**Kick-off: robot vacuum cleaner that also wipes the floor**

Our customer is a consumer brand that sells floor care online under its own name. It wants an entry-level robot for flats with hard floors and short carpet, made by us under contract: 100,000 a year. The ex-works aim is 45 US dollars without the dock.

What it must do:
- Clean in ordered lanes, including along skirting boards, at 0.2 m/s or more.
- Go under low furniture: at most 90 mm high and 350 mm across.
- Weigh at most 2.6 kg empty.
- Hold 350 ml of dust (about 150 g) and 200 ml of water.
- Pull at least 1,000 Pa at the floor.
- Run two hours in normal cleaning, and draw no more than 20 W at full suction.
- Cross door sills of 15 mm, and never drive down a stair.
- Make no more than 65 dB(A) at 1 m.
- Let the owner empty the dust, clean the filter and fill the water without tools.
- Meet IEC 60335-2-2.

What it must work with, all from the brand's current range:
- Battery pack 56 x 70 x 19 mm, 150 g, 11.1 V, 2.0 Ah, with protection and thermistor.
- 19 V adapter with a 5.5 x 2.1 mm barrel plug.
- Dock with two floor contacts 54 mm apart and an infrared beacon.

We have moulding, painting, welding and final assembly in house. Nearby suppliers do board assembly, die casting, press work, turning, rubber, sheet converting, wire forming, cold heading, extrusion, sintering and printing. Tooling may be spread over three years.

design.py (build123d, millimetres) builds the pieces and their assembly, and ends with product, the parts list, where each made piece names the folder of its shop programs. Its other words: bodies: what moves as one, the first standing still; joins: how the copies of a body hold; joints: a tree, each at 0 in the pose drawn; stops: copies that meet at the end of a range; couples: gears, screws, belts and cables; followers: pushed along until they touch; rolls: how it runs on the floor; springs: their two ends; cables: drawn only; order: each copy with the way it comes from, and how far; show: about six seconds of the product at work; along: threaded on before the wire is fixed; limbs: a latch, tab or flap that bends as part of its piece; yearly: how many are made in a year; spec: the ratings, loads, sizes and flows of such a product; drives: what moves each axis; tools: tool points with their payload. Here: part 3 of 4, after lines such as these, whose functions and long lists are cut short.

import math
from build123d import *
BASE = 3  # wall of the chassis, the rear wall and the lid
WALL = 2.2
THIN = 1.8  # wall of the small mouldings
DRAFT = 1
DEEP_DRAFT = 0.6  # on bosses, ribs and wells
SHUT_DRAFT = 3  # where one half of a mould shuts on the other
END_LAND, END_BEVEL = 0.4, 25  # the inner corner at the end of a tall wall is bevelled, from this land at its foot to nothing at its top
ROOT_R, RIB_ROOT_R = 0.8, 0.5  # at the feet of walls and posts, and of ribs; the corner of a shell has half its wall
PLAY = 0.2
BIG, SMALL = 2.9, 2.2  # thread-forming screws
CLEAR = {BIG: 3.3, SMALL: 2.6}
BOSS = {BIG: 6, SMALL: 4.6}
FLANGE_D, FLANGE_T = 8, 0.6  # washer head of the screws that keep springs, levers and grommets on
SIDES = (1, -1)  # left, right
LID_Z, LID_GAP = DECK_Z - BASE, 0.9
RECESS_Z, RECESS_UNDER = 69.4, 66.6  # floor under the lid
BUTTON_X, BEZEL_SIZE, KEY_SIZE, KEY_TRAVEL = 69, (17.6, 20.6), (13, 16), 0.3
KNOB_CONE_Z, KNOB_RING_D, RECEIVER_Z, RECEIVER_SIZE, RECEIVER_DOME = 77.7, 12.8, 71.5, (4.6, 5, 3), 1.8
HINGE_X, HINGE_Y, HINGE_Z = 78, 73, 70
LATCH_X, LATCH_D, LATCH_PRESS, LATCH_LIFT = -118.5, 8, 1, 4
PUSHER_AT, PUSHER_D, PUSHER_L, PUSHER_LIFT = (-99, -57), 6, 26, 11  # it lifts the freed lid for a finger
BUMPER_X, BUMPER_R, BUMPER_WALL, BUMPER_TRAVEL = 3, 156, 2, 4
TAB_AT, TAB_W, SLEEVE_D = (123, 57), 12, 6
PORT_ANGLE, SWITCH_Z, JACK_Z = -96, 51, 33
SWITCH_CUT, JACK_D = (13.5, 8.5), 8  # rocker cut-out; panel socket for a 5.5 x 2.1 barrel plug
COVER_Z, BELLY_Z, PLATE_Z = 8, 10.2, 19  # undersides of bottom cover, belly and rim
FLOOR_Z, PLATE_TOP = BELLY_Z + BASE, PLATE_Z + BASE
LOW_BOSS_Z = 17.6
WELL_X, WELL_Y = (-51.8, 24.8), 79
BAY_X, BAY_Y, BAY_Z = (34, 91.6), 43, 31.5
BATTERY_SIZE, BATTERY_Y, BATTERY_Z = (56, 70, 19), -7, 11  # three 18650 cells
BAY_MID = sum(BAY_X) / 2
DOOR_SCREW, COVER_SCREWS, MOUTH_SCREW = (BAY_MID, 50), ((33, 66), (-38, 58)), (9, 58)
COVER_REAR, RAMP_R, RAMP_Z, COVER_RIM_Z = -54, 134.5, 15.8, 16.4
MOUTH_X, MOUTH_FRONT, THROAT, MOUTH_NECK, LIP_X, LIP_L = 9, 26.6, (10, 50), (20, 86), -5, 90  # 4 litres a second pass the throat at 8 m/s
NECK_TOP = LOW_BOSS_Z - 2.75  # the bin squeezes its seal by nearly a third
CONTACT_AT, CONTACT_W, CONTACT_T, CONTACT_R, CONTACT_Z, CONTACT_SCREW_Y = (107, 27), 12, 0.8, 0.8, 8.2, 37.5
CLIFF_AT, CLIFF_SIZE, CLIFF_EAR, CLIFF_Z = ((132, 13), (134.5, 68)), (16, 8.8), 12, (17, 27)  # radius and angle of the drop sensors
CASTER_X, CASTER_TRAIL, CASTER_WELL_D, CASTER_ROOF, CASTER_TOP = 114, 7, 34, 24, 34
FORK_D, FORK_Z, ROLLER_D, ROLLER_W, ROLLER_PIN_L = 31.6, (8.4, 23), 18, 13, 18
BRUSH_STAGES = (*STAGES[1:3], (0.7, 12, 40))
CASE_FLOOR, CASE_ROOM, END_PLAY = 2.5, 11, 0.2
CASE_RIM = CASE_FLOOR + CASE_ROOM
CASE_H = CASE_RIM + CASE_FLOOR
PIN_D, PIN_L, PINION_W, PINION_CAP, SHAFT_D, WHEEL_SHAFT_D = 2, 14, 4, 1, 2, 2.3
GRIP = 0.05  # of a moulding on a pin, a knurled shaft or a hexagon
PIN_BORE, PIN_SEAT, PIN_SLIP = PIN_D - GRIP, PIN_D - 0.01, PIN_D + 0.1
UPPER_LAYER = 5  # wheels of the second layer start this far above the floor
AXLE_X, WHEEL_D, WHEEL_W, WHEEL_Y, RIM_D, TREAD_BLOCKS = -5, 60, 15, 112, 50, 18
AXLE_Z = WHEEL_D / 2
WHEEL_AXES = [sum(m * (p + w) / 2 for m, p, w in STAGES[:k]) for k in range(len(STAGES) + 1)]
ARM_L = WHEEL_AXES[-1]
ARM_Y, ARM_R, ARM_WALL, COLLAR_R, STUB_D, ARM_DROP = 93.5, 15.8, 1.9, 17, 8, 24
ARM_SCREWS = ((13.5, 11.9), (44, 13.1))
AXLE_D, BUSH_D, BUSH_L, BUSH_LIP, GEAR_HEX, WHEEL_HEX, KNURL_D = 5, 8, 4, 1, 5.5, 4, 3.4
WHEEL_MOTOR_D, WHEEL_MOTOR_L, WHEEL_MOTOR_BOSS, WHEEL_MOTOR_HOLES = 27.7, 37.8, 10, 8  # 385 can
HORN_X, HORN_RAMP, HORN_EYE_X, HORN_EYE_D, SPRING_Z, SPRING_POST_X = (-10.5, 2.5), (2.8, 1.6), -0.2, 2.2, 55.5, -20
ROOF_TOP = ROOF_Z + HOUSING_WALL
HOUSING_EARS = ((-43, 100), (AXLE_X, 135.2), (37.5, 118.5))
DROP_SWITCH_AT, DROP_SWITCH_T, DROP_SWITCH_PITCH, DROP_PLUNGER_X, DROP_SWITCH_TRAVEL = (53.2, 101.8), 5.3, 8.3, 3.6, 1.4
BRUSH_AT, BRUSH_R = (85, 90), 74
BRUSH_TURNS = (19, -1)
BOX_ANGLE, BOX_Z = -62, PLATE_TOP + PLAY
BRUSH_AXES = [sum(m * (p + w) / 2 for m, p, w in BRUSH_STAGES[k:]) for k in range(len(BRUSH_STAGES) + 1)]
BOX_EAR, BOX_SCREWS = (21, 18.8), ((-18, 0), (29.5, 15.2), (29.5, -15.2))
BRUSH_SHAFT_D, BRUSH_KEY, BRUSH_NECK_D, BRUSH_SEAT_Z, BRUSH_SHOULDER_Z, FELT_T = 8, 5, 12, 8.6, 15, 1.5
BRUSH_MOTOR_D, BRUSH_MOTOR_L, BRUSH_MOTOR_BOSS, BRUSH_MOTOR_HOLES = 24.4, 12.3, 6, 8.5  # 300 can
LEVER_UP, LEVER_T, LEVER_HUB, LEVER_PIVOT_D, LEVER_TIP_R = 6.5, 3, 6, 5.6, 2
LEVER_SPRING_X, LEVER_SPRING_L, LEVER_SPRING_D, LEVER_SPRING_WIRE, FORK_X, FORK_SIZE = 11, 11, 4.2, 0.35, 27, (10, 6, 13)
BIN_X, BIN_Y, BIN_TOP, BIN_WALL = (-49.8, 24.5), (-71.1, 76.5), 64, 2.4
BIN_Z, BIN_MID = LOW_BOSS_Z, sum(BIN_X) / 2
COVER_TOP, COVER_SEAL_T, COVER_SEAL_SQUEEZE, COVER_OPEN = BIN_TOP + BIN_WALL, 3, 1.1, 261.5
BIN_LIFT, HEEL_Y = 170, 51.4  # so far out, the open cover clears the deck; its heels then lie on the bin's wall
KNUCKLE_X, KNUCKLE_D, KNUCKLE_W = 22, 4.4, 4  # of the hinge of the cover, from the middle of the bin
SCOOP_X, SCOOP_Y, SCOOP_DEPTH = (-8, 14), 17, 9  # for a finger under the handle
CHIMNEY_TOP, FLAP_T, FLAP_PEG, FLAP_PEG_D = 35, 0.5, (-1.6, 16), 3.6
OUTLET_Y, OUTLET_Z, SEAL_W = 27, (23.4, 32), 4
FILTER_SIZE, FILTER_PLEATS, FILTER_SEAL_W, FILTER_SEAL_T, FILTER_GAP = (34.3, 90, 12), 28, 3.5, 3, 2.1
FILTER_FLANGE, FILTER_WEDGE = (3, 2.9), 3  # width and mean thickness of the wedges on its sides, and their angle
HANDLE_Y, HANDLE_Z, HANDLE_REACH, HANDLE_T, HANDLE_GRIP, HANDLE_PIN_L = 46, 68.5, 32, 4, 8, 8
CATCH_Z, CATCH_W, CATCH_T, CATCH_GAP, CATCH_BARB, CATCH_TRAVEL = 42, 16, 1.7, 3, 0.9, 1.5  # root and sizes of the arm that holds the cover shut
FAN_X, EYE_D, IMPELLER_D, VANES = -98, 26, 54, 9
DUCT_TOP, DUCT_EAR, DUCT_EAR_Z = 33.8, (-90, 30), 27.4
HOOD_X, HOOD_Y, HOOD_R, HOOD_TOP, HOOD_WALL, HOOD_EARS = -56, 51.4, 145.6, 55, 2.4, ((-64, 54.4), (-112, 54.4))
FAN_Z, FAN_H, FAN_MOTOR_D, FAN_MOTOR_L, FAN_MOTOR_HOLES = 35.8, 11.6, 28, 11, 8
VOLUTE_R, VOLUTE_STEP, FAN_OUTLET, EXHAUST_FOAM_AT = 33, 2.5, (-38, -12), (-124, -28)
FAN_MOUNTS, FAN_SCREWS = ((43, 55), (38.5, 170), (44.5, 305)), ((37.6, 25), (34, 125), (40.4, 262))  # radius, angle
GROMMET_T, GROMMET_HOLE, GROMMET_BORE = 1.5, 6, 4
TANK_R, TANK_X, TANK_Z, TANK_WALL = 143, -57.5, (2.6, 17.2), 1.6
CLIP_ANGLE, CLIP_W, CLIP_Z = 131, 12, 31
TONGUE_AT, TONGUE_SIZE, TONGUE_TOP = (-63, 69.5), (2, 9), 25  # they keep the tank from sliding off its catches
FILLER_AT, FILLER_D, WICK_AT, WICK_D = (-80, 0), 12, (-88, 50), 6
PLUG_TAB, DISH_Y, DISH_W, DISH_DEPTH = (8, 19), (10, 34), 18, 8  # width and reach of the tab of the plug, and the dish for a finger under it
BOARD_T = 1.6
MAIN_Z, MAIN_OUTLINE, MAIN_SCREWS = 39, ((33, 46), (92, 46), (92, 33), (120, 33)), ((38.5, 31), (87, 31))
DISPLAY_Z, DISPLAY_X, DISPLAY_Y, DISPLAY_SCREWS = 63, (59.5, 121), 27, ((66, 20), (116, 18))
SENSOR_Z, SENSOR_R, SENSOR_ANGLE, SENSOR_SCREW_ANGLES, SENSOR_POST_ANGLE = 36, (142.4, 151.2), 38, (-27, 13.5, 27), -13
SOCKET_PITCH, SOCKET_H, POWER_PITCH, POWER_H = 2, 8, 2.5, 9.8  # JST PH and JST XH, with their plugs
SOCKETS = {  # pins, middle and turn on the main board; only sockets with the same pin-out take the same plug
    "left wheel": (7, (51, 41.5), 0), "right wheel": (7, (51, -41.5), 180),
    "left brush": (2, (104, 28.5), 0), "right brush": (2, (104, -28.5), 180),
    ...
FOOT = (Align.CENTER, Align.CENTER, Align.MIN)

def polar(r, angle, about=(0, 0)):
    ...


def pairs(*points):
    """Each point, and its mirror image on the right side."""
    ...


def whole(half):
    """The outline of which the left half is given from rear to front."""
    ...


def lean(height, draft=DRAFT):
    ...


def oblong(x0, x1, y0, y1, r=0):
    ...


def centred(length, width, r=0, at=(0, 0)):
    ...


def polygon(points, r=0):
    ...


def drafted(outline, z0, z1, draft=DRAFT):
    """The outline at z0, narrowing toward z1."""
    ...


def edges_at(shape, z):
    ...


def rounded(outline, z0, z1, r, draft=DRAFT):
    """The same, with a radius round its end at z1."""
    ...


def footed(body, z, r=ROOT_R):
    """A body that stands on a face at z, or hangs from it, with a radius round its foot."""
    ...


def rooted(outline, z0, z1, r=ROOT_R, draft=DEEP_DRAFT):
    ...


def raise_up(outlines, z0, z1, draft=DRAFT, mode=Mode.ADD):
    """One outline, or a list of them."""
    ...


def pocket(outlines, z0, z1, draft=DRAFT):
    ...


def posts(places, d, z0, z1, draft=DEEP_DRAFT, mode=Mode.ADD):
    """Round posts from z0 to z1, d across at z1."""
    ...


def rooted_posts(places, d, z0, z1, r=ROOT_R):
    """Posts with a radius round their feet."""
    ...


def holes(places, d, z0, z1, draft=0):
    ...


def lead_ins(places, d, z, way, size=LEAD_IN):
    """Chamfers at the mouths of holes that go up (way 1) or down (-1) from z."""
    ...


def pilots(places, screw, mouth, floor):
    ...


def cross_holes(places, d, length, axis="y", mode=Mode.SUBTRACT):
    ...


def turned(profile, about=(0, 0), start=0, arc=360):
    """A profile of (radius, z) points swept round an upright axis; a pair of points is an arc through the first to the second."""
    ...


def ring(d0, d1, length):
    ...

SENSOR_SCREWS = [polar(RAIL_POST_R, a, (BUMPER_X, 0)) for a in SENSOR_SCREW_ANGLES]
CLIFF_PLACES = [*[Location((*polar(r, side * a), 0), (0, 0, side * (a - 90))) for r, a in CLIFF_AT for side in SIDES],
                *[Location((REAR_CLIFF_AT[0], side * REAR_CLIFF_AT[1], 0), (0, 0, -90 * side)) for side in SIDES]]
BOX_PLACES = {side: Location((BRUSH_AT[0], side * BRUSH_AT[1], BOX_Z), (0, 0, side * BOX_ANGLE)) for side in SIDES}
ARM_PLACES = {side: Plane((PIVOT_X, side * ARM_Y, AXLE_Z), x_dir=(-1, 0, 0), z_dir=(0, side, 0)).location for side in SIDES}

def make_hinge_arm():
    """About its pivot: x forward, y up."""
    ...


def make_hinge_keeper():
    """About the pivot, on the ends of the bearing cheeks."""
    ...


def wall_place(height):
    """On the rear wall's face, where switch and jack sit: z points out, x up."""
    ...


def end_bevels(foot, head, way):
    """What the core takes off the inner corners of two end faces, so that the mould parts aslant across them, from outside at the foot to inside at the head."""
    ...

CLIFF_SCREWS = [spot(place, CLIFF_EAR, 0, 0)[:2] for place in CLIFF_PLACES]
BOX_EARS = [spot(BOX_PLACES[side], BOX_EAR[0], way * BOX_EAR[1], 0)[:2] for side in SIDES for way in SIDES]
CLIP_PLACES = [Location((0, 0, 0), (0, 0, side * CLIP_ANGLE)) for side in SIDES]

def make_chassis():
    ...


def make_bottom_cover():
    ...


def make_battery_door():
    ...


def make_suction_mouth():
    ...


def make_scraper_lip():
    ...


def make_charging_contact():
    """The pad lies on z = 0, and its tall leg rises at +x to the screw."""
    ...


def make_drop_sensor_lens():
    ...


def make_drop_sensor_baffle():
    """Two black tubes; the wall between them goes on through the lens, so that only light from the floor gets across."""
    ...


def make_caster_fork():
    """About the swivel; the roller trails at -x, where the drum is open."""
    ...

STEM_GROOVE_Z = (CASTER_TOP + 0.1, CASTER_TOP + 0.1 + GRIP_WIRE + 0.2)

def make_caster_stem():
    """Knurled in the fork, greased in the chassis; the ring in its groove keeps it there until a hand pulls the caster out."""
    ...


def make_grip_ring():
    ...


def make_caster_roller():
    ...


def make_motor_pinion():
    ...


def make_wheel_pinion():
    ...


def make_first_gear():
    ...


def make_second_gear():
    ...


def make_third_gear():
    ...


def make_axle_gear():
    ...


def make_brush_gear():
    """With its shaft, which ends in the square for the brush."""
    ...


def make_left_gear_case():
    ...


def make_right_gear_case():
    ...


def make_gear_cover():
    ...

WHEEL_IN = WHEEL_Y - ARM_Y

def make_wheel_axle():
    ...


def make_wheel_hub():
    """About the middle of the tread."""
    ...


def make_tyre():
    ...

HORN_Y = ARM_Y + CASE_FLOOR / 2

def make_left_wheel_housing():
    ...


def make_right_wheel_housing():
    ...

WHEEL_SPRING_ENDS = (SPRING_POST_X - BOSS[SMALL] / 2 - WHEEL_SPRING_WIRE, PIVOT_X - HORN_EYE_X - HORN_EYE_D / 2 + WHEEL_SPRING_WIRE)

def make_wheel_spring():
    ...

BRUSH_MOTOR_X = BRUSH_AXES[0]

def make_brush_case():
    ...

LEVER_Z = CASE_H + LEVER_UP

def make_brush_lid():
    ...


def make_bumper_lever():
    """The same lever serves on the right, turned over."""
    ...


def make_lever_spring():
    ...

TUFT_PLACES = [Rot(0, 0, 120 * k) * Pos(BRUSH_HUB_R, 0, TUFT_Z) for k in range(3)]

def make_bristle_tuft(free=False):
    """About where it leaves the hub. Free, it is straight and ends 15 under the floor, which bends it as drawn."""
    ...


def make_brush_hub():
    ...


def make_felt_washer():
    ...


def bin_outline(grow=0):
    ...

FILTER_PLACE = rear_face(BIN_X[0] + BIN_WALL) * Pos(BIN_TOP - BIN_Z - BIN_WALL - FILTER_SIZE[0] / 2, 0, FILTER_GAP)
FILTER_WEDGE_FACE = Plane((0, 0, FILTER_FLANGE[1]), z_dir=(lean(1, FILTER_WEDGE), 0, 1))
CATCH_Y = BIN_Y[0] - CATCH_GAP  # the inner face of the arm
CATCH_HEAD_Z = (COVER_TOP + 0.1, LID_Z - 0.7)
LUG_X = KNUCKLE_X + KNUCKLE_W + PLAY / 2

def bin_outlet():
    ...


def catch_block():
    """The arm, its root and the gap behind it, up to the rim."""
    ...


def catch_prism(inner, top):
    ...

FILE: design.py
def make_bin():
    floor, (height, width, _) = BIN_Z + BIN_WALL, FILTER_SIZE
    back, (z0, z1) = CATCH_Y - CATCH_T, CATCH_HEAD_Z
    with BuildPart() as gap:
        raise_up(oblong(BIN_MID - CATCH_W, BIN_MID + CATCH_W, CATCH_Y, BIN_Y[0]), BIN_TOP, CATCH_Z, DEEP_DRAFT)
        fillet(gap.edges().filter_by(Axis.X).group_by(Axis.Z)[0], 1)
    with BuildPart() as head:  # a thumb presses it inward to free the cover
        with BuildSketch(Plane.YZ.offset(BIN_MID)):
            Polygon((CATCH_Y + 1, BIN_TOP), (CATCH_Y + 1, z1), (CATCH_Y - 1.1, z1), (back - CATCH_BARB, z0 + 0.5), (back - CATCH_BARB, z0), (back - 0.03, z0), (back, BIN_TOP), align=None)
        extrude(amount=CATCH_W, both=True)
        add(catch_prism(CATCH_Y, LID_Z), mode=Mode.INTERSECT)
    with BuildPart() as body:
        add([rounded(bin_outline(), BIN_TOP, BIN_Z, OUTLET_Z[0] - SEAL_W - BIN_Z), catch_block(), head.part])  # its lower edge is round up to the outlet's seal
        add(gap.part, mode=Mode.SUBTRACT)
        add(rounded(bin_outline(-BIN_WALL), BIN_TOP, floor, BIN_WALL / 2), mode=Mode.SUBTRACT)
        pocket(bin_outline(0.6 - BIN_WALL), BIN_TOP, BIN_TOP - 0.7, 45)  # leads the cover's seal in
        lugs = [(BIN_MID + side * LUG_X, BIN_Y[1]) for side in SIDES]
        raise_up([centred(KNUCKLE_W - PLAY, KNUCKLE_D, 0, at) for at in lugs], BIN_TOP, COVER_TOP, 0)
        cross_holes([(*at, COVER_TOP) for at in lugs], KNUCKLE_D, KNUCKLE_W - PLAY, "x", Mode.ADD)
        cross_holes([(*at, COVER_TOP) for at in lugs], PIN_D + 0.15, KNUCKLE_W, "x")
        add(rooted(centred(THROAT[0] + 2 * THIN + 0.6, THROAT[1] + 2 * THIN + 0.6, 3, (MOUTH_X, 0)), floor, CHIMNEY_TOP, ROOT_R, DRAFT))
        pocket(centred(THROAT[0] + 0.4, THROAT[1] + 0.4, 2, (MOUTH_X, 0)), CHIMNEY_TOP, BIN_Z, DEEP_DRAFT)
        rooted_posts(pairs(FLAP_PEG), BOSS[SMALL] + 0.4, floor, CHIMNEY_TOP, RIB_ROOT_R)
        raise_up([centred(3, 1.6, 0, (x + 2.8, y)) for x, y in pairs(FLAP_PEG)], floor, CHIMNEY_TOP - 0.5, DEEP_DRAFT)
        posts(pairs(FLAP_PEG), FLAP_PEG_D, CHIMNEY_TOP, CHIMNEY_TOP + FLAP_T, 0)  # the flap's two screws seat on these collars
        pilots(pairs(FLAP_PEG), SMALL, CHIMNEY_TOP + FLAP_T, floor + 1)
        x0, x1, y0, y1 = BIN_X[0] + 1, BIN_X[0] + BIN_WALL + 8.4, width / 2 + 0.1, width / 2 + FILTER_FLANGE[0] + 0.1
        for side in SIDES:  # the filter's wedges slide down behind these lips, which press it on its seal
            raise_up(oblong(x0, x1, *sorted((side * y1, side * (y1 + 2.2)))), floor, floor + height - 0.5, DEEP_DRAFT)
            lip = drafted(oblong(x0, x1, *sorted((side * y0, side * (y1 + 2.2)))), floor, floor + height - 0.5, DEEP_DRAFT)
            add(lip.split(Plane(FILTER_PLACE * FILTER_WEDGE_FACE.location)))
        add(bin_outlet(), mode=Mode.SUBTRACT)
    return body.part


def make_bin_cover():
    hinge_y, slot, lip = BIN_Y[1], CATCH_Y - CATCH_T - 0.15, COVER_SEAL_SQUEEZE - BIN_WALL - SEAL_W
    knuckles = [(BIN_MID + side * KNUCKLE_X, hinge_y) for side in SIDES]
    with BuildPart() as cover:
        raise_up(bin_outline(lip), BIN_TOP, BIN_TOP - COVER_SEAL_T, 0)  # it backs the seal
        add(rounded(bin_outline(lip - 1.3), BIN_TOP - COVER_SEAL_T, BIN_TOP, RIB_ROOT_R, 0), mode=Mode.SUBTRACT)
        with BuildSketch(Plane.XY.offset(BIN_TOP)):
            add(bin_outline())
            add(oblong(BIN_MID - CATCH_W / 2 - 3.5, BIN_MID + CATCH_W / 2 + 3.5, slot - 2.4, BIN_Y[0] + 4, 2))
            add(oblong(BIN_MID - CATCH_W / 2 - 0.3, BIN_MID + CATCH_W / 2 + 0.3, slot, CATCH_Y + CATCH_TRAVEL), mode=Mode.SUBTRACT)  # the slot's inner edge stops the catch
            for side in SIDES:  # room for the bin's lugs
                add(centred(20, 2 * (KNUCKLE_D / 2 + 0.3), 0, (BIN_MID + side * (KNUCKLE_X + KNUCKLE_W / 2 + 10), hinge_y)), mode=Mode.SUBTRACT)
                add(centred(KNUCKLE_W + PLAY, 2 * (BIN_WALL + 1.1), 0, (BIN_MID + side * (LUG_X + PLAY / 2), hinge_y)), mode=Mode.SUBTRACT)
        extrude(amount=BIN_WALL)
        cross_holes([(*at, COVER_TOP) for at in knuckles], KNUCKLE_D, KNUCKLE_W, "x", Mode.ADD)
        raise_up([centred(10, 2, 0, (x, HEEL_Y)) for x, _ in knuckles], COVER_TOP, LID_Z - 0.7)  # heels that stop it when it is folded right back
        cross_holes([(*at, COVER_TOP) for at in knuckles], PIN_BORE, KNUCKLE_W, "x")
        scoop = oblong(SCOOP_X[0] - THIN, SCOOP_X[1] + THIN, -SCOOP_Y - THIN, SCOOP_Y + THIN, 6 + THIN)
        add(footed(rounded(scoop, BIN_TOP, COVER_TOP - SCOOP_DEPTH - 2, 1.5 * THIN, 8), BIN_TOP))
        add(rounded(oblong(*SCOOP_X, -SCOOP_Y, SCOOP_Y, 6), COVER_TOP, COVER_TOP - SCOOP_DEPTH, THIN / 2, 8), mode=Mode.SUBTRACT)
        for side in SIDES:
            raise_up(centred(5.4, 3.6, 1, (BIN_MID, side * (HANDLE_Y - HANDLE_T / 2 - PLAY - 1.8))), COVER_TOP, LID_Z - 0.5)  # the lid holds the bin down by these lugs
        cross_holes([(BIN_MID, 0, HANDLE_Z)], PIN_BORE, 2 * HANDLE_Y)
    return cover.part


def make_cover_seal():
    """Its outer edge presses on the bin's walls."""
    with BuildPart() as seal:
        raise_up(bin_outline(COVER_SEAL_SQUEEZE - BIN_WALL), 0, COVER_SEAL_T, 0)
        pocket(bin_outline(COVER_SEAL_SQUEEZE - BIN_WALL - SEAL_W), 0, COVER_SEAL_T, 0)
    return seal.part


def make_bin_handle():
    """Folded forward, about its pivot."""
    half = HANDLE_T / 2
    with BuildPart() as handle:
        with BuildSketch():
            add(oblong(-12, HANDLE_REACH, -HANDLE_Y - half, HANDLE_Y + half, 10))
            add(oblong(-20, HANDLE_REACH - HANDLE_GRIP, half - HANDLE_Y, HANDLE_Y - half, 10 - HANDLE_T), mode=Mode.SUBTRACT)
            split(bisect_by=Plane.YZ)
        extrude(amount=half, both=True)
        cross_holes([(0, side * HANDLE_Y, 0) for side in SIDES], HANDLE_T, HANDLE_T, mode=Mode.ADD)
        cross_holes([(0, 0, 0)], PIN_D + 0.15, 3 * HANDLE_Y)
    return handle.part


FLAP_X, FLAP_Y, FLAP_ROOT = (FLAP_PEG[0] - 4.8, MOUTH_X + THROAT[0] / 2 + THIN), THROAT[1] / 2 + THIN, FLAP_PEG[0] + FLANGE_D / 2 + PLAY


def make_inlet_flap():
    with BuildPart() as flap:
        raise_up(oblong(*FLAP_X, -FLAP_Y, FLAP_Y, 2), 0, FLAP_T, 0)
        holes(pairs(FLAP_PEG), FLAP_PEG_D + 0.1, 0, FLAP_T)
    return flap.part


def make_filter_frame():
    """Its seal lies on z = 0, and x points down."""
    height, width, depth = FILTER_SIZE
    with BuildPart() as frame:
        raise_up(centred(height, width + 2 * FILTER_FLANGE[0], 1), 0, depth, DEEP_DRAFT)
        split(bisect_by=FILTER_WEDGE_FACE, keep=Keep.BOTTOM)  # wedges, which go into the bin's guides one way only
        raise_up(centred(height, width, 1), 0, depth, DEEP_DRAFT)
        raise_up(centred(1.3, 24, 0, (0.85 - height / 2, 0)), depth, depth + 7, DEEP_DRAFT)  # a finger hooks it out by this tab
        pocket(centred(height - 2 * WALL, width - 2 * WALL, 0.5), depth, 2.2, DEEP_DRAFT)
        pocket(centred(height - 2 * FILTER_SEAL_W, width - 2 * FILTER_SEAL_W, 1), 2.2, 0, 0)
    return frame.part


def make_filter_seal():
    height, width, _ = FILTER_SIZE
    with BuildPart() as seal:
        raise_up(centred(height - 0.8, width - 0.2, 2), 0, FILTER_SEAL_T, 0)
        pocket(centred(height - 2 * FILTER_SEAL_W, width - 2 * FILTER_SEAL_W, 1), 0, FILTER_SEAL_T, 0)
    return seal.part


def make_filter_media():
    height, width, depth = FILTER_SIZE
    folds = [((k / (2 * FILTER_PLEATS) - 0.5) * (width - 2 * WALL - 0.25), 2.2 + (depth - 3.5) * (k % 2)) for k in range(2 * FILTER_PLEATS + 1)]
    with BuildPart() as media:
        with BuildSketch(Plane.YZ):
            Polygon(*folds, *[(y, z + 1.2) for y, z in folds[::-1]], align=None)
        extrude(amount=height / 2 - WALL - 0.12, both=True)
    return media.part


def make_prefilter_mesh():
    height, width, _ = FILTER_SIZE
    with BuildPart() as mesh:
        raise_up(centred(height - 3.2, width - 0.6, 1), 0, 0.3, 0)
    return mesh.part


def foam_frame(length, width, thickness):
    with BuildPart() as seal:
        raise_up(centred(length + 2 * SEAL_W, width + 2 * SEAL_W, 2 + SEAL_W), 0, thickness, 0)
        pocket(centred(length, width, 2), 0, thickness, 0)
    return seal.part


def make_mouth_seal():
    return foam_frame(*THROAT, 4)


def make_outlet_seal():
    return foam_frame(OUTLET_Z[1] - OUTLET_Z[0], 2 * OUTLET_Y, 4)


# ---------------------------------------------------------------- fan and duct


def duct_outline(grow=0):
    r, y = EYE_D / 2 + 4 + grow, OUTLET_Y + 0.6 + grow
    front = WELL_X[0] - 1 if grow else WELL_X[0] + 3
    corner = polar(r, 108, (FAN_X, 0))
    with BuildSketch() as outline:
        with BuildLine():
            Polyline(pairs(corner)[1], (-70, -y), (front, -y), (front, y), (-70, y), corner)
            ThreePointArc(corner, (FAN_X - r, 0), pairs(corner)[1])
        make_face()
    return outline.sketch


def duct_passage():
    return rounded(duct_outline(), PLATE_TOP, DUCT_TOP - THIN, THIN / 2, SHUT_DRAFT)


def hats(places):
    """Ears that fit over bosses of the chassis."""
    posts(places, 8.4, PLATE_TOP, DUCT_EAR_Z + THIN, DRAFT)
    holes(places, BOSS[SMALL] + 0.4, PLATE_TOP, DUCT_EAR_Z, DRAFT)
    holes(places, CLEAR[SMALL], DUCT_EAR_Z, DUCT_EAR_Z + THIN)


def make_intake_duct():
    with BuildPart() as duct:
        raise_up(duct_outline(THIN), PLATE_TOP, DUCT_TOP)
        raise_up(oblong(WELL_X[0] - 2.4, WELL_X[0] - 0.1, -OUTLET_Y - 2.9, OUTLET_Y + 2.9), PLATE_TOP, RECESS_UNDER - PLAY, DEEP_DRAFT)  # fills the gap in the well
        for x, y in pairs(DUCT_EAR):
            raise_up(centred(2, 8, 0, (x, y * 0.8)), PLATE_TOP, DUCT_EAR_Z + 1)
        hats(pairs(DUCT_EAR))
        add(duct_passage(), mode=Mode.SUBTRACT)
        holes([(FAN_X, 0)], EYE_D, DUCT_TOP, DUCT_TOP - THIN)
    return duct.part


def hood_outline(inset=0, overrun=0):
    with BuildSketch() as outline:
        Circle(HOOD_R + overrun)
        add(oblong(-2 * HOOD_R, HOOD_X - inset, inset - HOOD_Y, HOOD_Y - inset, 3 - inset), mode=Mode.INTERSECT)
    return outline.sketch


def hood_passages():
    """The room under the hood, the bevels at its mouth, and the notch for the intake duct."""
    under = HOOD_TOP - HOOD_WALL
    room = drafted(hood_outline(HOOD_WALL, 20), PLATE_TOP, under, DEEP_DRAFT)
    room = room.fillet(HOOD_WALL / 2, edges_at(room, under).filter_by(lambda edge: edge.center().X > -HOOD_R))

    def on_end(z, inset):
        taper = lean(z - PLATE_TOP, DEEP_DRAFT)
        return -math.sqrt((HOOD_R - taper) ** 2 - (HOOD_Y - taper - inset) ** 2), HOOD_Y - taper - inset, z

    notch = drafted(centred(8, 2 * (OUTLET_Y + THIN + 1.4), 0, (HOOD_X - 1, 0)), PLATE_TOP, DUCT_TOP + PLAY, SHUT_DRAFT)
    return [room, *end_bevels(on_end(PLATE_TOP, END_LAND), on_end(under - HOOD_WALL / 2, HOOD_WALL + 0.1), 1), notch]


def make_exhaust_duct():
    """A hood that deadens the fan, and opens only toward the vents."""
    under = HOOD_TOP - HOOD_WALL
    with BuildPart() as hood:
        raise_up(hood_outline(), PLATE_TOP, HOOD_TOP, DEEP_DRAFT)
        hats(pairs(*HOOD_EARS))
        add(hood_passages(), mode=Mode.SUBTRACT)
        holes([(FAN_X, 0)], FAN_MOTOR_D + 2, under, HOOD_TOP)
        pocket(oblong(LATCH_X - LATCH_D / 2 - 1, FAN_X, -LATCH_D / 2 - 1, LATCH_D / 2 + 1, 4), under, HOOD_TOP, 0)
    return hood.part


def make_fan_seal():
    return ring(EYE_D, EYE_D + 2 * SEAL_W, 3)


def volute_outline(grow=0, mouth=0):
    """The spiral opens clockwise to an outlet that points to the rear."""
    r, step, (y0, y1) = VOLUTE_R + grow, VOLUTE_STEP, FAN_OUTLET
    tongue = (step - math.sqrt(r ** 2 - (y1 + grow) ** 2), y1 + grow)
    with BuildSketch() as outline:
        with BuildLine():
            Polyline(tongue, (y0 - mouth, y1 + grow), (y0 - mouth, y0 - grow), (-step, y0 - grow))
            RadiusArc((-step, y0 - grow), (step + r, 0), -(r + 2 * step))
            ThreePointArc((step + r, 0), (step, r), tongue)
        make_face()
    return outline.sketch


FAN_LID_SCREWS = [polar(r, a) for r, a in FAN_SCREWS]


def make_fan_casing():
    with BuildPart() as casing:
        raise_up(volute_outline(THIN + 0.1), 0, FAN_H)
        with BuildSketch():
            for r, a in FAN_MOUNTS:
                with Locations(Location(polar(r - 3, a), a)):
                    SlotOverall(16, 10)
        extrude(amount=GROMMET_T)
        posts(FAN_LID_SCREWS, BOSS[SMALL], 0, FAN_H)
        add(rounded(volute_outline(0, 2), FAN_H, THIN, THIN / 2), mode=Mode.SUBTRACT)
        pilots(FAN_LID_SCREWS, SMALL, FAN_H, THIN + 2)
        holes([polar(r, a) for r, a in FAN_MOUNTS], GROMMET_HOLE, 0, GROMMET_T)
        holes([(0, 0)], EYE_D, 0, THIN)
    return casing.part


def make_fan_lid():
    with BuildPart() as lid:
        raise_up(volute_outline(-PLAY, -PLAY), FAN_H, FAN_H - 0.8, 0)
        pocket(volute_outline(-1.4, 2), FAN_H, FAN_H - 0.8, 0)
        raise_up(volute_outline(THIN - 0.1, -PLAY), FAN_H, FAN_H + THIN, 0)
        posts(FAN_LID_SCREWS, BOSS[SMALL] + 0.4, FAN_H, FAN_H + THIN, 0)
        holes(FAN_LID_SCREWS, CLEAR[SMALL], FAN_H, FAN_H + THIN)
        holes([(0, 0)], BRUSH_MOTOR_BOSS + 0.1, FAN_H, FAN_H + THIN)
        lead_ins([(0, 0)], BRUSH_MOTOR_BOSS + 0.1, FAN_H + THIN, -1, 0.3)
        holes(pairs((0, FAN_MOTOR_HOLES)), 2.2, FAN_H, FAN_H + THIN)
    return lid.part


SHROUD_Z = (THIN + 0.6, THIN + 1.7)
IMPELLER_TOP, FAN_SHAFT_END = FAN_H - 2.1, SHROUD_Z[1] + 0.8


def make_impeller():
    r, back = IMPELLER_D / 2, IMPELLER_TOP - 1.2
    with BuildPart() as impeller:
        posts([(0, 0)], IMPELLER_D + 2, back, IMPELLER_TOP, 0)
        posts([(0, 0)], 3.6, back, FAN_SHAFT_END - 1, 14)
        with BuildSketch() as vane:  # curved backward for a clockwise turn
            with BuildLine():
                ThreePointArc(polar(EYE_D / 2 - 1, 0), polar(19.5, 32), polar(r - 0.3, 52))
                Line(polar(r - 0.3, 52), polar(r - 0.3, 55.6))
                ThreePointArc(polar(r - 0.3, 55.6), polar(18.7, 36), polar(EYE_D / 2 - 1.6, 6))
                Line(polar(EYE_D / 2 - 1.6, 6), polar(EYE_D / 2 - 1, 0))
            make_face()
        with PolarLocations(0, VANES):
            add(drafted(vane.sketch, back, SHROUD_Z[1]))
        fillet(edges_at(impeller.part, back).filter_by(lambda edge: edge.length < IMPELLER_D), RIB_ROOT_R)
        Cylinder(r, FAN_H, align=FOOT, mode=Mode.INTERSECT)
        holes([(0, 0)], SHAFT_D - GRIP, IMPELLER_TOP, FAN_SHAFT_END)  # the floor of the bore sets its gap to the casing
        lead_ins([(0, 0)], SHAFT_D - GRIP, IMPELLER_TOP, -1, 0.3)
    return impeller.part


def make_impeller_shroud():
    r, eye, (z0, z1) = IMPELLER_D / 2, EYE_D / 2, SHROUD_Z
    with BuildPart() as shroud:  # its lip runs inside the casing's eye, and its rim centres the vanes for welding
        add(turned([(r + 0.6, z0), (r + 0.6, z1 + 0.5), (r - 0.2, z1 + 0.5), (r - 0.25, z1), (eye - 0.8, z1), (eye - 1.7, z0), (eye - 1.7, z0 - 1.8), (eye - 0.6, z0 - 1.8), (eye - 0.6, z0)]))
    return shroud.part


def make_exhaust_foam():
    with BuildPart() as foam:  # it deadens the hood's roof over the outlet
        raise_up(centred(22, 26, 2), 0, 3, 0)
    return foam.part


# ---------------------------------------------------------------- mop


def tank_outline(inset=0):
    with BuildSketch() as outline:
        Circle(TANK_R - inset)
        split(bisect_by=Plane.YZ.offset(TANK_X - inset), keep=Keep.BOTTOM)
        fillet(outline.vertices().group_by(Axis.X)[-1], 8 - inset)
    return outline.sketch

def make_tank_tray():
    z0, z1 = TANK_Z
    with BuildPart() as tray:
        add(rounded(tank_outline(), z1, z0, 1.5 * TANK_WALL))
        add(rounded(tank_outline(TANK_WALL), z1, z0 + TANK_WALL, TANK_WALL / 2), mode=Mode.SUBTRACT)
        for x, y in ((-100, 0), *pairs((-80, 85))):  # baffles that carry the top
            add(rooted(centred(26, 1.4, 0, (x - 6, y)), z0 + TANK_WALL, z1 - 0.1, RIB_ROOT_R))
        posts(pairs(WICK_AT), WICK_D + 2.6, z0 + TANK_WALL, z0 + 3.4, 0)
        holes(pairs(WICK_AT), WICK_D - 0.2, z0, z0 + 3.4)
    return tray.part


CLIP_SECTION = [(-1.8, TANK_Z[1]), (0.05, TANK_Z[1]), (0.25, CLIP_Z - 0.15), (1.1, CLIP_Z + 0.7), (1.1, CLIP_Z + 1.2), (-0.3, CLIP_Z + 3.6), (-1.4, CLIP_Z + 3.6)]


def clip_prism(inner, top):
    return drafted(oblong(TANK_R + inner, TANK_R + 6, 1 - CLIP_W / 2, CLIP_W / 2 - 1), TANK_Z[1], top, SHUT_DRAFT)


def make_tank_top():
    z0, z1 = TANK_Z[1], TANK_Z[1] + TANK_WALL
    with BuildPart() as clip:
        with BuildSketch(Plane.XZ):
            Polygon(*[(TANK_R + x, z) for x, z in CLIP_SECTION], align=None)
        extrude(amount=CLIP_W, both=True)
        add(clip_prism(-4, CLIP_Z + 4), mode=Mode.INTERSECT)
    with BuildPart() as top:
        raise_up(tank_outline(TANK_WALL + 0.15), z0, z0 - 1, 0)  # the step that sets it on the tray for welding
        add(rounded(tank_outline(TANK_WALL + 1.3), z0 - 1, z0, RIB_ROOT_R, 0), mode=Mode.SUBTRACT)
        raise_up(tank_outline(), z0, z1, 0)
        posts([FILLER_AT], FILLER_D + 8, z0, z0 - 1, 0)
        dish = lambda grow: oblong(FILLER_AT[0] - DISH_W / 2 - grow, FILLER_AT[0] + DISH_W / 2 + grow, DISH_Y[0] - grow, DISH_Y[1] + grow, 7 + grow)
        add(footed(rounded(dish(TANK_WALL - 0.2), z0, z0 - DISH_DEPTH, 1.5 * TANK_WALL, 8), z0))
        add(rounded(dish(0), z1, z1 - DISH_DEPTH, TANK_WALL / 2, 8), mode=Mode.SUBTRACT)
        holes([FILLER_AT], FILLER_D + 5, z1, z1 - 1)
        pocket(centred(PLUG_TAB[0] + 1, 2 * DISH_Y[0], 0, (FILLER_AT[0], DISH_Y[0])), z1, z1 - 1, 0)
        holes([FILLER_AT], FILLER_D, z1, z0 - 1)
        add([place * clip.part for place in CLIP_PLACES])
        raise_up([centred(*TONGUE_SIZE, 0, at) for at in pairs(TONGUE_AT)], z1, TONGUE_TOP, DEEP_DRAFT)
        chamfer(top.edges().filter_by_position(Axis.Z, TONGUE_TOP - 0.01, TONGUE_TOP + 0.01).filter_by(lambda edge: edge.center().X > TONGUE_AT[0] - TONGUE_SIZE[0]), 0.5)
    return top.part


def make_tank_plug():
    r = FILLER_D / 2
    with BuildPart() as plug:  # its pinhole lets air in as the wicks draw
        add(turned([(0.4, 0), (0.4, -1.4), (r - 1.6, -1.4), (r - 1.5, -4), (r - 0.3, -4), (r + 0.25, -3.2), (r + 0.25, -1), (r + 2.2, -1), (r + 2.2, 0)]))
        raise_up(oblong(-PLUG_TAB[0] / 2, PLUG_TAB[0] / 2, r - 3, PLUG_TAB[1], 3), 0, -1, 0)
    return plug.part


def make_wick():
    with BuildPart() as wick:
        Cylinder(WICK_D / 2, 4, align=FOOT)
    return wick.part


def make_mop_cloth():
    with BuildPart() as cloth:
        raise_up(tank_outline(1), 0, 2, 0)
    return cloth.part


def make_hook_tape():
    with BuildPart() as tape:
        raise_up(centred(12, 90, 2), 2, TANK_Z[0], 0)
    return tape.part


# ---------------------------------------------------------------- boards


def board(outline, places, d):
    with BuildPart() as bare:
        raise_up(outline, 0, BOARD_T, 0)
        holes(places, d, 0, BOARD_T)
    return bare.part


def main_outline():
    return polygon(whole(MAIN_OUTLINE), 2)


def make_main_board():
    return board(main_outline(), pairs(*MAIN_SCREWS), 2.4)


def display_outline():
    return oblong(*DISPLAY_X, -DISPLAY_Y, DISPLAY_Y, 4)


def make_display_board():
    return board(display_outline(), pairs(*DISPLAY_SCREWS), 2.4)


def sensor_outline():
    with BuildSketch() as outline:
        with Locations((BUMPER_X, 0)):
            Circle(SENSOR_R[1])
            Circle(SENSOR_R[0], mode=Mode.SUBTRACT)
        Polygon((BUMPER_X, 0), *[polar(250, a, (BUMPER_X, 0)) for a in (-SENSOR_ANGLE, SENSOR_ANGLE)], align=None, mode=Mode.INTERSECT)
    return outline.sketch


def make_obstacle_sensor_board():
    return board(sensor_outline(), SENSOR_SCREWS, 2.4)


def cliff_outline():
    return oblong(-CLIFF_SIZE[0] / 2, CLIFF_EAR + 3, -CLIFF_SIZE[1] / 2, CLIFF_SIZE[1] / 2, 1)


def make_drop_sensor_board():
    return board(cliff_outline(), [(CLIFF_EAR, 0)], 2.4)


# ---------------------------------------------------------------- bought parts


def cross_recess(d, z, depth):
    for size in ((d, 0.25 * d), (0.25 * d, d)):
        pocket(centred(*size), z, z - depth, 0)


def make_screw(d, length, head, head_h, tip):
    """Pan head with a cross recess; tip is the length of its point."""
    end = 0.1 * d if tip > 1 else d / 2 - tip
    with BuildPart() as screw:
        add(turned([(0, -length), (end, -length), (d / 2, tip - length), (d / 2, 0), (head / 2, 0), (head / 2, 0.5 * head_h), (0.31 * head, head_h), (0, head_h)]))
        cross_recess(0.5 * head, head_h, 0.6 * head_h)
    return screw.part


def make_flange_screw():
    with BuildPart() as screw:
        with Locations((0, 0, FLANGE_T)):
            add(make_screw(SMALL, 6.5 + FLANGE_T, 4.2, 1.4, 1.75))
        posts([(0, 0)], FLANGE_D, 0, FLANGE_T - 0.1, 0)
    return screw.part


def make_countersunk_screw():
    with BuildPart() as screw:
        add(turned([(0, -8), (0.6, -8), (BIG / 2, -7), (BIG / 2, BIG / 2 - 2.85), (2.75, -0.1), (2.75, 0), (0, 0)]))
        cross_recess(2.8, 0, 1)
    return screw.part


def make_pin(length):
    with BuildPart() as pin:
        Cylinder(PIN_D / 2, length, align=FOOT)
        chamfer(pin.edges().filter_by(GeomType.CIRCLE), 0.2)
    return pin.part


def make_bush():
    with BuildPart() as bush:
        add(ring(AXLE_D, BUSH_D, BUSH_L))
        chamfer(bush.edges().filter_by(GeomType.CIRCLE), 0.3)
    return bush.part


def make_grommet():
    t, bore, waist = GROMMET_T, GROMMET_BORE / 2, GROMMET_HOLE / 2
    with BuildPart() as grommet:
        add(turned([(bore, -t), (4.5, -t), (4.5, 0), (waist, 0), (waist, t), (4.5, t), (4.5, 2 * t), (bore, 2 * t)]))
    return grommet.part


def motor_can(d, length, boss, holes_y, thread, shaft_d=SHAFT_D):
    """Its front lies on z = 0, and the shaft points to +z."""
    with BuildPart() as can:
        posts([(0, 0)], d, 0, 2.5 - length, 0)
        fillet(can.edges().group_by(Axis.Z)[-1], 0.8)
        posts([(0, 0)], d - 1, 2.5 - length, -length, 0)
        posts([(0, 0)], boss, 0, 1.5, 0)
        holes([(0, 0)], shaft_d + 0.06, 1.5, -length)
        holes(pairs((0, holes_y)), thread, 0, -3.5)
    return can.part


def motor_shaft(length, out, d=SHAFT_D):
    with BuildPart() as shaft:
        posts([(0, 0)], d, -length, out, 0)
        chamfer(shaft.edges().group_by(Axis.Z)[-1], 0.2)
    return shaft.part


WHEEL_PINION_Z, BRUSH_PINION_Z = CASE_FLOOR + 0.3, CASE_FLOOR + UPPER_LAYER - 0.2
ENCODER_Z, ENCODER_PLUG = -WHEEL_MOTOR_L - 1.6, 9.6


def make_wheel_motor():
    return motor_can(WHEEL_MOTOR_D, WHEEL_MOTOR_L, WHEEL_MOTOR_BOSS, WHEEL_MOTOR_HOLES, 2.5, WHEEL_SHAFT_D)


def make_wheel_rotor():
    with BuildPart() as rotor:
        add(motor_shaft(-ENCODER_Z + 3, WHEEL_PINION_Z + PINION_W, WHEEL_SHAFT_D))
        posts([(0, 0)], 12, ENCODER_Z - 0.8, ENCODER_Z - 3.6, 0)  # the encoder's magnet disc
    return rotor.part


def make_wheel_encoder():
    with BuildPart() as encoder:
        posts([(0, 0)], WHEEL_MOTOR_D - 1.5, -WHEEL_MOTOR_L, ENCODER_Z, 0)
        holes([(0, 0)], 6, -WHEEL_MOTOR_L, ENCODER_Z)
        raise_up(centred(1.6, 4, 0, (7.6, 0)), ENCODER_Z, ENCODER_Z - 3.4, 0)  # Hall sensor
        raise_up(centred(4, 10, 0, (-ENCODER_PLUG, 0)), ENCODER_Z, ENCODER_Z - 3.4, 0)  # socket
    return encoder.part


def make_brush_motor():
    with BuildPart() as motor:
        add(motor_can(BRUSH_MOTOR_D, BRUSH_MOTOR_L, BRUSH_MOTOR_BOSS, BRUSH_MOTOR_HOLES, 2))
        for x in (-8, 8):
            raise_up(centred(0.4, 2.4, 0, (x, 0)), -BRUSH_MOTOR_L, -BRUSH_MOTOR_L - 2.5, 0)
    return motor.part


def make_brush_rotor():
    return motor_shaft(BRUSH_MOTOR_L - 0.5, CASE_H - BRUSH_PINION_Z)


def make_fan_motor():
    return motor_can(FAN_MOTOR_D, FAN_MOTOR_L, BRUSH_MOTOR_BOSS, FAN_MOTOR_HOLES, 2)


def make_fan_rotor():
    return motor_shaft(FAN_MOTOR_L - 0.5, FAN_H + THIN - FAN_SHAFT_END)


def make_drop_switch():
    """About the middle of its two posts, with the plunger toward +y."""
    half = DROP_SWITCH_T / 2
    with BuildPart() as case:
        raise_up(oblong(-6.65, 6.65, -1.5, 5, 0.4), -half, half, 0)
        posts([(way * DROP_SWITCH_PITCH / 2, 0) for way in SIDES], 2.6, -half - 1.5, half + 1.5, 0)
        cross_holes([(DROP_PLUNGER_X, 3, 0)], 1.8, 4)
        for x in (-4, 0, 4):
            raise_up(centred(0.5, 3.5, 0, (x, -3.25)), -1, 1, 0)
    return case.part


def make_drop_switch_plunger():
    r, tip = 0.85, DROP_SWITCH_AT[1] - ARM_Y - CASE_FLOOR
    with BuildPart() as plunger:
        cross_holes([(DROP_PLUNGER_X, tip - r - 1.5, 0)], 2 * r, 3, mode=Mode.ADD)
        with Locations((DROP_PLUNGER_X, tip - r, 0)):
            Sphere(r, rotation=(90, 0, 0))
    return plunger.part


def make_bump_switch():
    length, width, height = FORK_SIZE
    with BuildPart() as fork:
        raise_up(centred(length, width), 0, height, 0)
        pocket(oblong(-length / 2, length / 2 - 3, -width, width), height / 2 - 2.5, height / 2 + 2.5, 0)
    return fork.part


def make_tact_switch():
    with BuildPart() as case:
        raise_up(centred(6, 6, 0.3), 0, 3.5, 0)
        holes([(0, 0)], 3.6, 3.5, 2)
    return case.part


def make_tact_plunger():
    with BuildPart() as plunger:
        posts([(0, 0)], 3.5, 2 + KEY_TRAVEL, 5, 0)
    return plunger.part


def make_power_switch():
    length, width = SWITCH_CUT
    with BuildPart() as housing:
        raise_up(centred(15, 10.5, 1), 0, 1.5, 0)
        raise_up(centred(length - 0.3, width - 0.3), 0, -10.5, 0)
        with BuildSketch(Plane.XZ):  # snap wedges
            Polygon((length / 2 - 0.2, -BASE - 0.1), (length / 2 + 0.55, -BASE - 0.15), (length / 2 - 0.2, -8), align=None)
            mirror(about=Plane.YZ)
        extrude(amount=1.9, both=True)
        pocket(centred(length - 2.3, width - 1.7), 1.5, -4, 0)
        cross_holes([(0, 0, 0.75)], 1.3, width - 0.8)
        for x in (0, 5):
            raise_up(centred(0.8, 2.8, 0, (x, 0)), -10.5, -16.5, 0)
    return housing.part


ROCKER_TILT = 11


def make_power_rocker():
    r, width = SWITCH_CUT[0] / 2 - 1.3, SWITCH_CUT[1]
    with BuildPart() as rocker:
        with BuildSketch(Plane.XZ):
            with Locations(Location((0, 0.75), -ROCKER_TILT)):
                Circle(r)
                Polygon((0, 1), (-r, 1 + lean(r, ROCKER_TILT)), (-r, -2), (r, -2), (r, 1 + lean(r, ROCKER_TILT)), align=None, mode=Mode.INTERSECT)
        extrude(amount=width / 2 - 1, both=True)
        cross_holes([(0, 0, 0.75)], 1.2, width - 0.9, mode=Mode.ADD)
    return rocker.part


def make_charging_jack():
    with BuildPart() as jack:
        add(turned([(0, -13), (3.25, -13), (3.25, -8), (JACK_D / 2, -8), (JACK_D / 2, 0), (5, 0), (5, 2), (2.85, 2), (2.85, -7.5), (1, -7.5), (1, 1), (0, 1)]))
    return jack.part


def make_jack_nut():
    with BuildPart() as nut:
        with BuildSketch():
            RegularPolygon(13 / 2, 6, major_radius=False)
            Circle(JACK_D / 2, mode=Mode.SUBTRACT)
        extrude(amount=4)
    return nut.part


def make_latch_barrel():
    r = LATCH_D / 2 + 0.05
    with BuildPart() as barrel:
        add(turned([(0, -13), (r - 0.5, -13), (r, -12.5), (r, 0), (5, 0), (5, 0.4), (2.6, 0.4), (2.6, LID_Z - RECESS_Z - 9 - LATCH_PRESS), (0, LID_Z - RECESS_Z - 9 - LATCH_PRESS)]))
    return barrel.part


def make_latch_plunger():
    with BuildPart() as plunger:  # jaws in its mouth grip the strike's head while it is down
        posts([(0, 0)], 5, -9, 0, 0)
        holes([(0, 0)], 3.3, 0, -3.4)
    return plunger.part


def make_latch_strike():
    with BuildPart() as strike:
        add(turned([(0, 0.6), (0, -3), (0.6, -3), (1.4, -2), (0.9, -1.8), (0.9, 0), (LATCH_D / 2, 0), (LATCH_D / 2, 0.6)]))
    return strike.part


def make_pusher_barrel():
    r, floor = PUSHER_D / 2 + 0.05, LID_Z - RECESS_Z - PUSHER_LIFT - 5 - LATCH_PRESS
    with BuildPart() as barrel:
        add(turned([(0, -PUSHER_L), (r - 0.5, -PUSHER_L), (r, 0.5 - PUSHER_L), (r, 0), (r + 1, 0), (r + 1, 0.4), (1.8, 0.4), (1.8, floor), (0, floor)]))
    return barrel.part


def make_pusher_plunger():
    with BuildPart() as plunger:
        posts([(0, 0)], 3.5, -PUSHER_LIFT - 5, 0, 0)
        fillet(plunger.edges().group_by(Axis.Z)[-1], 1.2)
    return plunger.part


def make_receiver():
    with BuildPart() as receiver:
        raise_up(centred(*RECEIVER_SIZE[:2], 0.4), 0, RECEIVER_SIZE[2], 0)
        with Locations((0, 0, RECEIVER_SIZE[2])):
            Sphere(RECEIVER_DOME)
    return receiver.part


def make_battery():
    length, width, height = BATTERY_SIZE
    with BuildPart() as pack:
        with BuildSketch(Plane.XZ):
            with Locations((0, height / 2)):
                SlotOverall(length, height)
        extrude(amount=width / 2, both=True)
    return pack.part


def make_battery_pad():
    with BuildPart() as pad:
        raise_up(centred(34, 56, 3), 0, 2, 0)
    return pad.part


def make_socket(pins):
    """A JST PH socket with its keyed plug."""
    length = SOCKET_PITCH * pins + 1.9
    with BuildPart() as socket:
        raise_up(centred(length, 4.5), 0, 6, 0)
        raise_up(centred(length - 0.6, 3.6), 6, SOCKET_H, 0)
        pocket(centred(length - 4, 1, 0, (0, 2.25)), 6, 2, 0)
    return socket.part


def make_power_socket(pins):
    """A JST XH socket with its keyed plug."""
    length = POWER_PITCH * pins + 2.4
    with BuildPart() as socket:
        raise_up(centred(length, 5.75), 0, 7, 0)
        raise_up(centred(length - 0.1, 4.1), 7, POWER_H, 0)
        pocket([centred(1.2, 1.4, 0, (side * POWER_PITCH * (pins - 1) / 2, 2.875)) for side in SIDES], 7, 3, 0)
    return socket.part


def make_side_socket(pins):
    """A JST PH socket, lying on the board with its mouth toward +y."""
    length = SOCKET_PITCH * pins + 1.9
    with BuildPart() as socket:
        raise_up(oblong(-length / 2, length / 2, -1.4, 6.2), 0, 4.8, 0)
        raise_up(oblong(0.3 - length / 2, length / 2 - 0.3, 6.2, 8.2), 0.6, 4.2, 0)
    return socket.part


def make_digits():
    with BuildPart() as digits:
        raise_up(centred(12.8, 40.2), 0, 7, 0)
    return digits.part


# ---------------------------------------------------------------- assembly

FLIP = Rot(180, 0, 0)
MAIN_TOP, DISPLAY_TOP = MAIN_Z + BOARD_T, DISPLAY_Z + BOARD_T
FAN_TOP = FAN_Z + FAN_H + THIN
ARMS, BOXES = list(ARM_PLACES.values()), list(BOX_PLACES.values())
BRUSH_PLACES = [Pos(0, 0, -BOX_Z) * box * Rot(0, 0, teeth * 360 / BRUSH_STAGES[2][2]) for box, teeth in zip(BOXES, BRUSH_TURNS)]
HINGE_PLACES = [Location((HINGE_X, side * HINGE_Y, HINGE_Z)) for side in SIDES]
DROP_SWITCH_PLACES = [Plane((x, y, ROOF_TOP + DROP_SWITCH_T / 2), x_dir=(-1, 0, 0), z_dir=(0, 0, y)).location for x, y in pairs(DROP_SWITCH_AT)]
LEVER_PLACES = [BOXES[0] * Pos(0, 0, LEVER_Z), BOXES[1] * Pos(0, 0, LEVER_Z) * FLIP]
SWITCH_PLACE, JACK_PLACE = wall_place(SWITCH_Z), wall_place(JACK_Z)
WHEEL_MIDDLE = Pos(ARM_L, 0, WHEEL_IN + WHEEL_W / 2)


def from_above(places, z):
    return [Location((x, y, z)) for x, y in places]


def from_below(places, z):
    return [Location((x, y, z), (180, 0, 0)) for x, y in places]


def sockets_with(pins):
    return [Location((*at, MAIN_TOP), (0, 0, turn)) for count, at, turn in SOCKETS.values() if count == pins]


if __name__ == "__main__":
    big_screw, sleeve_screw = make_screw(BIG, 9.5, 5.5, 2.4, 2.3), make_screw(BIG, 13, 5.5, 2.4, 2.3)
    small_screw, long_screw, sunk_screw = make_screw(SMALL, 6.5, 4.2, 1.8, 1.75), make_screw(SMALL, 9.5, 4.2, 1.8, 1.75), make_countersunk_screw()
    m2_screw, long_m2_screw, m25_screw = make_screw(2, 4, 4, 1.6, 0.25), make_screw(2, 5, 4, 1.6, 0.25), make_screw(2.5, 5, 5, 2.1, 0.3)
    flange_screw, gear_pin, handle_pin = make_flange_screw(), make_pin(PIN_L), make_pin(HANDLE_PIN_L)
    wheel_pinion, pinion, first_gear, second_gear, third_gear = make_wheel_pinion(), make_motor_pinion(), make_first_gear(), make_second_gear(), make_third_gear()
    axle_gear, brush_gear, gear_cover, axle, bush = make_axle_gear(), make_brush_gear(), make_gear_cover(), make_wheel_axle(), make_bush()
    wheel_motor, wheel_rotor, encoder = make_wheel_motor(), make_wheel_rotor(), make_wheel_encoder()
    hub, tyre, wheel_spring, drop_switch, drop_plunger = make_wheel_hub(), make_tyre(), make_wheel_spring(), make_drop_switch(), make_drop_switch_plunger()
    brush_case, brush_lid, brush_motor, brush_rotor = make_brush_case(), make_brush_lid(), make_brush_motor(), make_brush_rotor()
    brush_hub, tuft, felt = make_brush_hub(), make_bristle_tuft(), make_felt_washer()
    lever, lever_spring, bump_switch = make_bumper_lever(), make_lever_spring(), make_bump_switch()
    hinge_arm, keeper, contact, grommet, wick = make_hinge_arm(), make_hinge_keeper(), make_charging_contact(), make_grommet(), make_wick()
    drop_lens, drop_baffle, drop_board = make_drop_sensor_lens(), make_drop_sensor_baffle(), make_drop_sensor_board()
    sockets = {pins: make_socket(pins) for pins in (2, 3, 4, 5, 6, 7, 9, 10)}
    tape, pin_z = make_hook_tape(), (CASE_H - PIN_L) / 2
    assembly = Compound(children=[
        Location() * make_chassis(),  # Chassis-1
        Location() * make_bottom_cover(),  # Bottom cover-1
        Location() * make_battery_door(),  # Battery door-1
        Location((BAY_MID, BATTERY_Y, BATTERY_Z)) * make_battery(),  # Battery-1
        Location((BAY_MID, BATTERY_Y, BAY_Z - 2)) * make_battery_pad(),  # Battery pad-1
        Location() * make_suction_mouth(),  # Suction mouth-1
        Location((LIP_X, 0, BELLY_Z), (90, 0, 0)) * make_scraper_lip(),  # Scraper lip-1
        Location((MOUTH_X, 0, NECK_TOP)) * make_mouth_seal(),  # Mouth seal-1
        *[place * sunk_screw for place in from_below(pairs(MOUTH_SCREW, *COVER_SCREWS, DOOR_SCREW), COVER_Z)],  # Underside screw
        *[place * sleeve_screw for place in from_below(pairs(TAB_AT), COVER_RIM_Z - 1.4)],  # Sleeve screw
        *[Location((x, y, CONTACT_Z), (0, 0, math.copysign(90, y))) * contact for x, y in pairs(CONTACT_AT)],  # Charging contact
        *[place * small_screw for place in from_above(pairs((CONTACT_AT[0], CONTACT_SCREW_Y)), LOW_BOSS_Z + CONTACT_T)],  # Contact screw
        *[place * drop_lens for place in CLIFF_PLACES],  # Drop sensor lens
        *[place * drop_baffle for place in CLIFF_PLACES],  # Drop sensor baffle
        *[place * Pos(0, 0, CLIFF_Z[1] + BOARD_T) * FLIP * drop_board for place in CLIFF_PLACES],  # Drop sensor board
        *[place * long_screw for place in from_above(CLIFF_SCREWS, CLIFF_Z[1] + BOARD_T)],  # Drop sensor screw
        Location((CASTER_X, 0, 0)) * make_caster_fork(),  # Caster fork-1
        Location((CASTER_X - CASTER_TRAIL, 0, ROLLER_D / 2), (90, 0, 0)) * make_caster_roller(),  # Caster roller-1
        Location((CASTER_X - CASTER_TRAIL, ROLLER_PIN_L / 2, ROLLER_D / 2), (90, 0, 0)) * make_pin(ROLLER_PIN_L),  # Roller pin-1
        Location((CASTER_X, 0, 0)) * make_caster_stem(),  # Caster stem-1
        Location((CASTER_X, 0, sum(STEM_GROOVE_Z) / 2)) * make_grip_ring(),  # Caster grip ring-1
        ARMS[0] * make_left_gear_case(),  # Left gear case-1
        ARMS[1] * make_right_gear_case(),  # Right gear case-1
        *[arm * gear_cover for arm in ARMS],  # Gear cover
        *[arm * place * long_screw for arm in ARMS for place in from_above(pairs(*ARM_SCREWS), CASE_H)],  # Gear cover screw
        *[arm * wheel_motor for arm in ARMS],  # Wheel motor
        *[arm * wheel_rotor for arm in ARMS],  # Wheel motor rotor
        *[arm * encoder for arm in ARMS],  # Wheel encoder
        *[arm * place * m25_screw for arm in ARMS for place in from_above(pairs((0, WHEEL_MOTOR_HOLES)), CASE_FLOOR)],  # Wheel motor screw
        *[arm * Pos(0, 0, WHEEL_PINION_Z) * wheel_pinion for arm in ARMS],  # Wheel pinion
        *[box * Pos(BRUSH_MOTOR_X, 0, BRUSH_PINION_Z + PINION_W) * FLIP * pinion for box in BOXES],  # Motor pinion
        *[arm * Pos(WHEEL_AXES[1], 0, CASE_FLOOR) * first_gear for arm in ARMS],  # First gear
        *[arm * Pos(WHEEL_AXES[2], 0, CASE_FLOOR) * second_gear for arm in ARMS],  # Second gear
        *[box * Pos(BRUSH_AXES[1], 0, CASE_FLOOR) * second_gear for box in BOXES],  # Second gear
        *[arm * Pos(WHEEL_AXES[3], 0, CASE_FLOOR) * third_gear for arm in ARMS],  # Third gear
        *[box * Pos(BRUSH_AXES[2], 0, CASE_FLOOR) * third_gear for box in BOXES],  # Third gear
        *[arm * Pos(x, 0, pin_z) * gear_pin for arm in ARMS for x in WHEEL_AXES[1:4]],  # Gear pin
        *[box * Pos(x, 0, pin_z) * gear_pin for box in BOXES for x in BRUSH_AXES[1:3]],  # Gear pin
        *[arm * Pos(ARM_L, 0, CASE_FLOOR) * axle_gear for arm in ARMS],  # Axle gear
        *[arm * Pos(ARM_L, 0, 0) * axle for arm in ARMS],  # Wheel axle
        *[arm * Pos(ARM_L, 0, z) * bush for arm in ARMS for z in (CASE_FLOOR - BUSH_L, CASE_RIM)],  # Axle bush
        *[arm * WHEEL_MIDDLE * hub for arm in ARMS],  # Wheel hub
        *[arm * WHEEL_MIDDLE * tyre for arm in ARMS],  # Tyre
        Location() * make_left_wheel_housing(),  # Left wheel housing-1
        Location() * make_right_wheel_housing(),  # Right wheel housing-1
        *[place * big_screw for place in from_above(pairs(*HOUSING_EARS), AXLE_Z + WALL)],  # Wheel housing screw
        *[Location((WHEEL_SPRING_ENDS[0], side * HORN_Y, SPRING_Z), (0, 90, 0)) * wheel_spring for side in SIDES],  # Wheel spring
        *[place * flange_screw for place in from_above(pairs((SPRING_POST_X, HORN_Y)), SPRING_Z + 1.5)],  # Spring screw
        *[place * drop_switch for place in DROP_SWITCH_PLACES],  # Wheel drop switch
        *[place * drop_plunger for place in DROP_SWITCH_PLACES],  # Wheel drop switch plunger
        *[box * brush_case for box in BOXES],  # Brush gear case
        *[box * brush_lid for box in BOXES],  # Brush gear lid
        *[box * place * long_screw for box in BOXES for place in from_above(BOX_SCREWS, CASE_H)],  # Brush lid screw
        *[box * Pos(BRUSH_MOTOR_X, 0, CASE_H) * FLIP * brush_motor for box in BOXES],  # Brush motor
        *[box * Pos(BRUSH_MOTOR_X, 0, CASE_H) * FLIP * brush_rotor for box in BOXES],  # Brush motor rotor
        *[box * place * long_m2_screw for box in BOXES for place in from_below(pairs((BRUSH_MOTOR_X, BRUSH_MOTOR_HOLES)), CASE_RIM)],  # Brush motor screw
        *[place * Pos(0, 0, BOX_Z + CASE_FLOOR) * brush_gear for place in BRUSH_PLACES],  # Brush gear
        *[place * big_screw for place in from_above(BOX_EARS, BOX_Z + CASE_RIM)],  # Brush drive screw
        *[place * felt for place in from_above(pairs(BRUSH_AT), BRUSH_SHOULDER_Z)],  # Felt washer
        *[place * brush_hub for place in BRUSH_PLACES],  # Side brush hub
        *[place * root * tuft for place in BRUSH_PLACES for root in TUFT_PLACES],  # Bristle tuft
        *[place * small_screw for place in from_below(pairs(BRUSH_AT), BRUSH_SEAT_Z - 2)],  # Side brush screw
        *[place * lever for place in LEVER_PLACES],  # Bumper lever
        *[place * Pos(LEVER_SPRING_X, LEVER_T / 2, 0) * Rot(-90, 0, 0) * lever_spring for place in LEVER_PLACES],  # Lever spring
        *[box * Pos(0, 0, LEVER_Z + LEVER_HUB / 2 + PLAY) * flange_screw for box in BOXES],  # Lever screw
        *[box * Pos(FORK_X - 0.6, 0, CASE_H) * bump_switch for box in BOXES],  # Bump switch
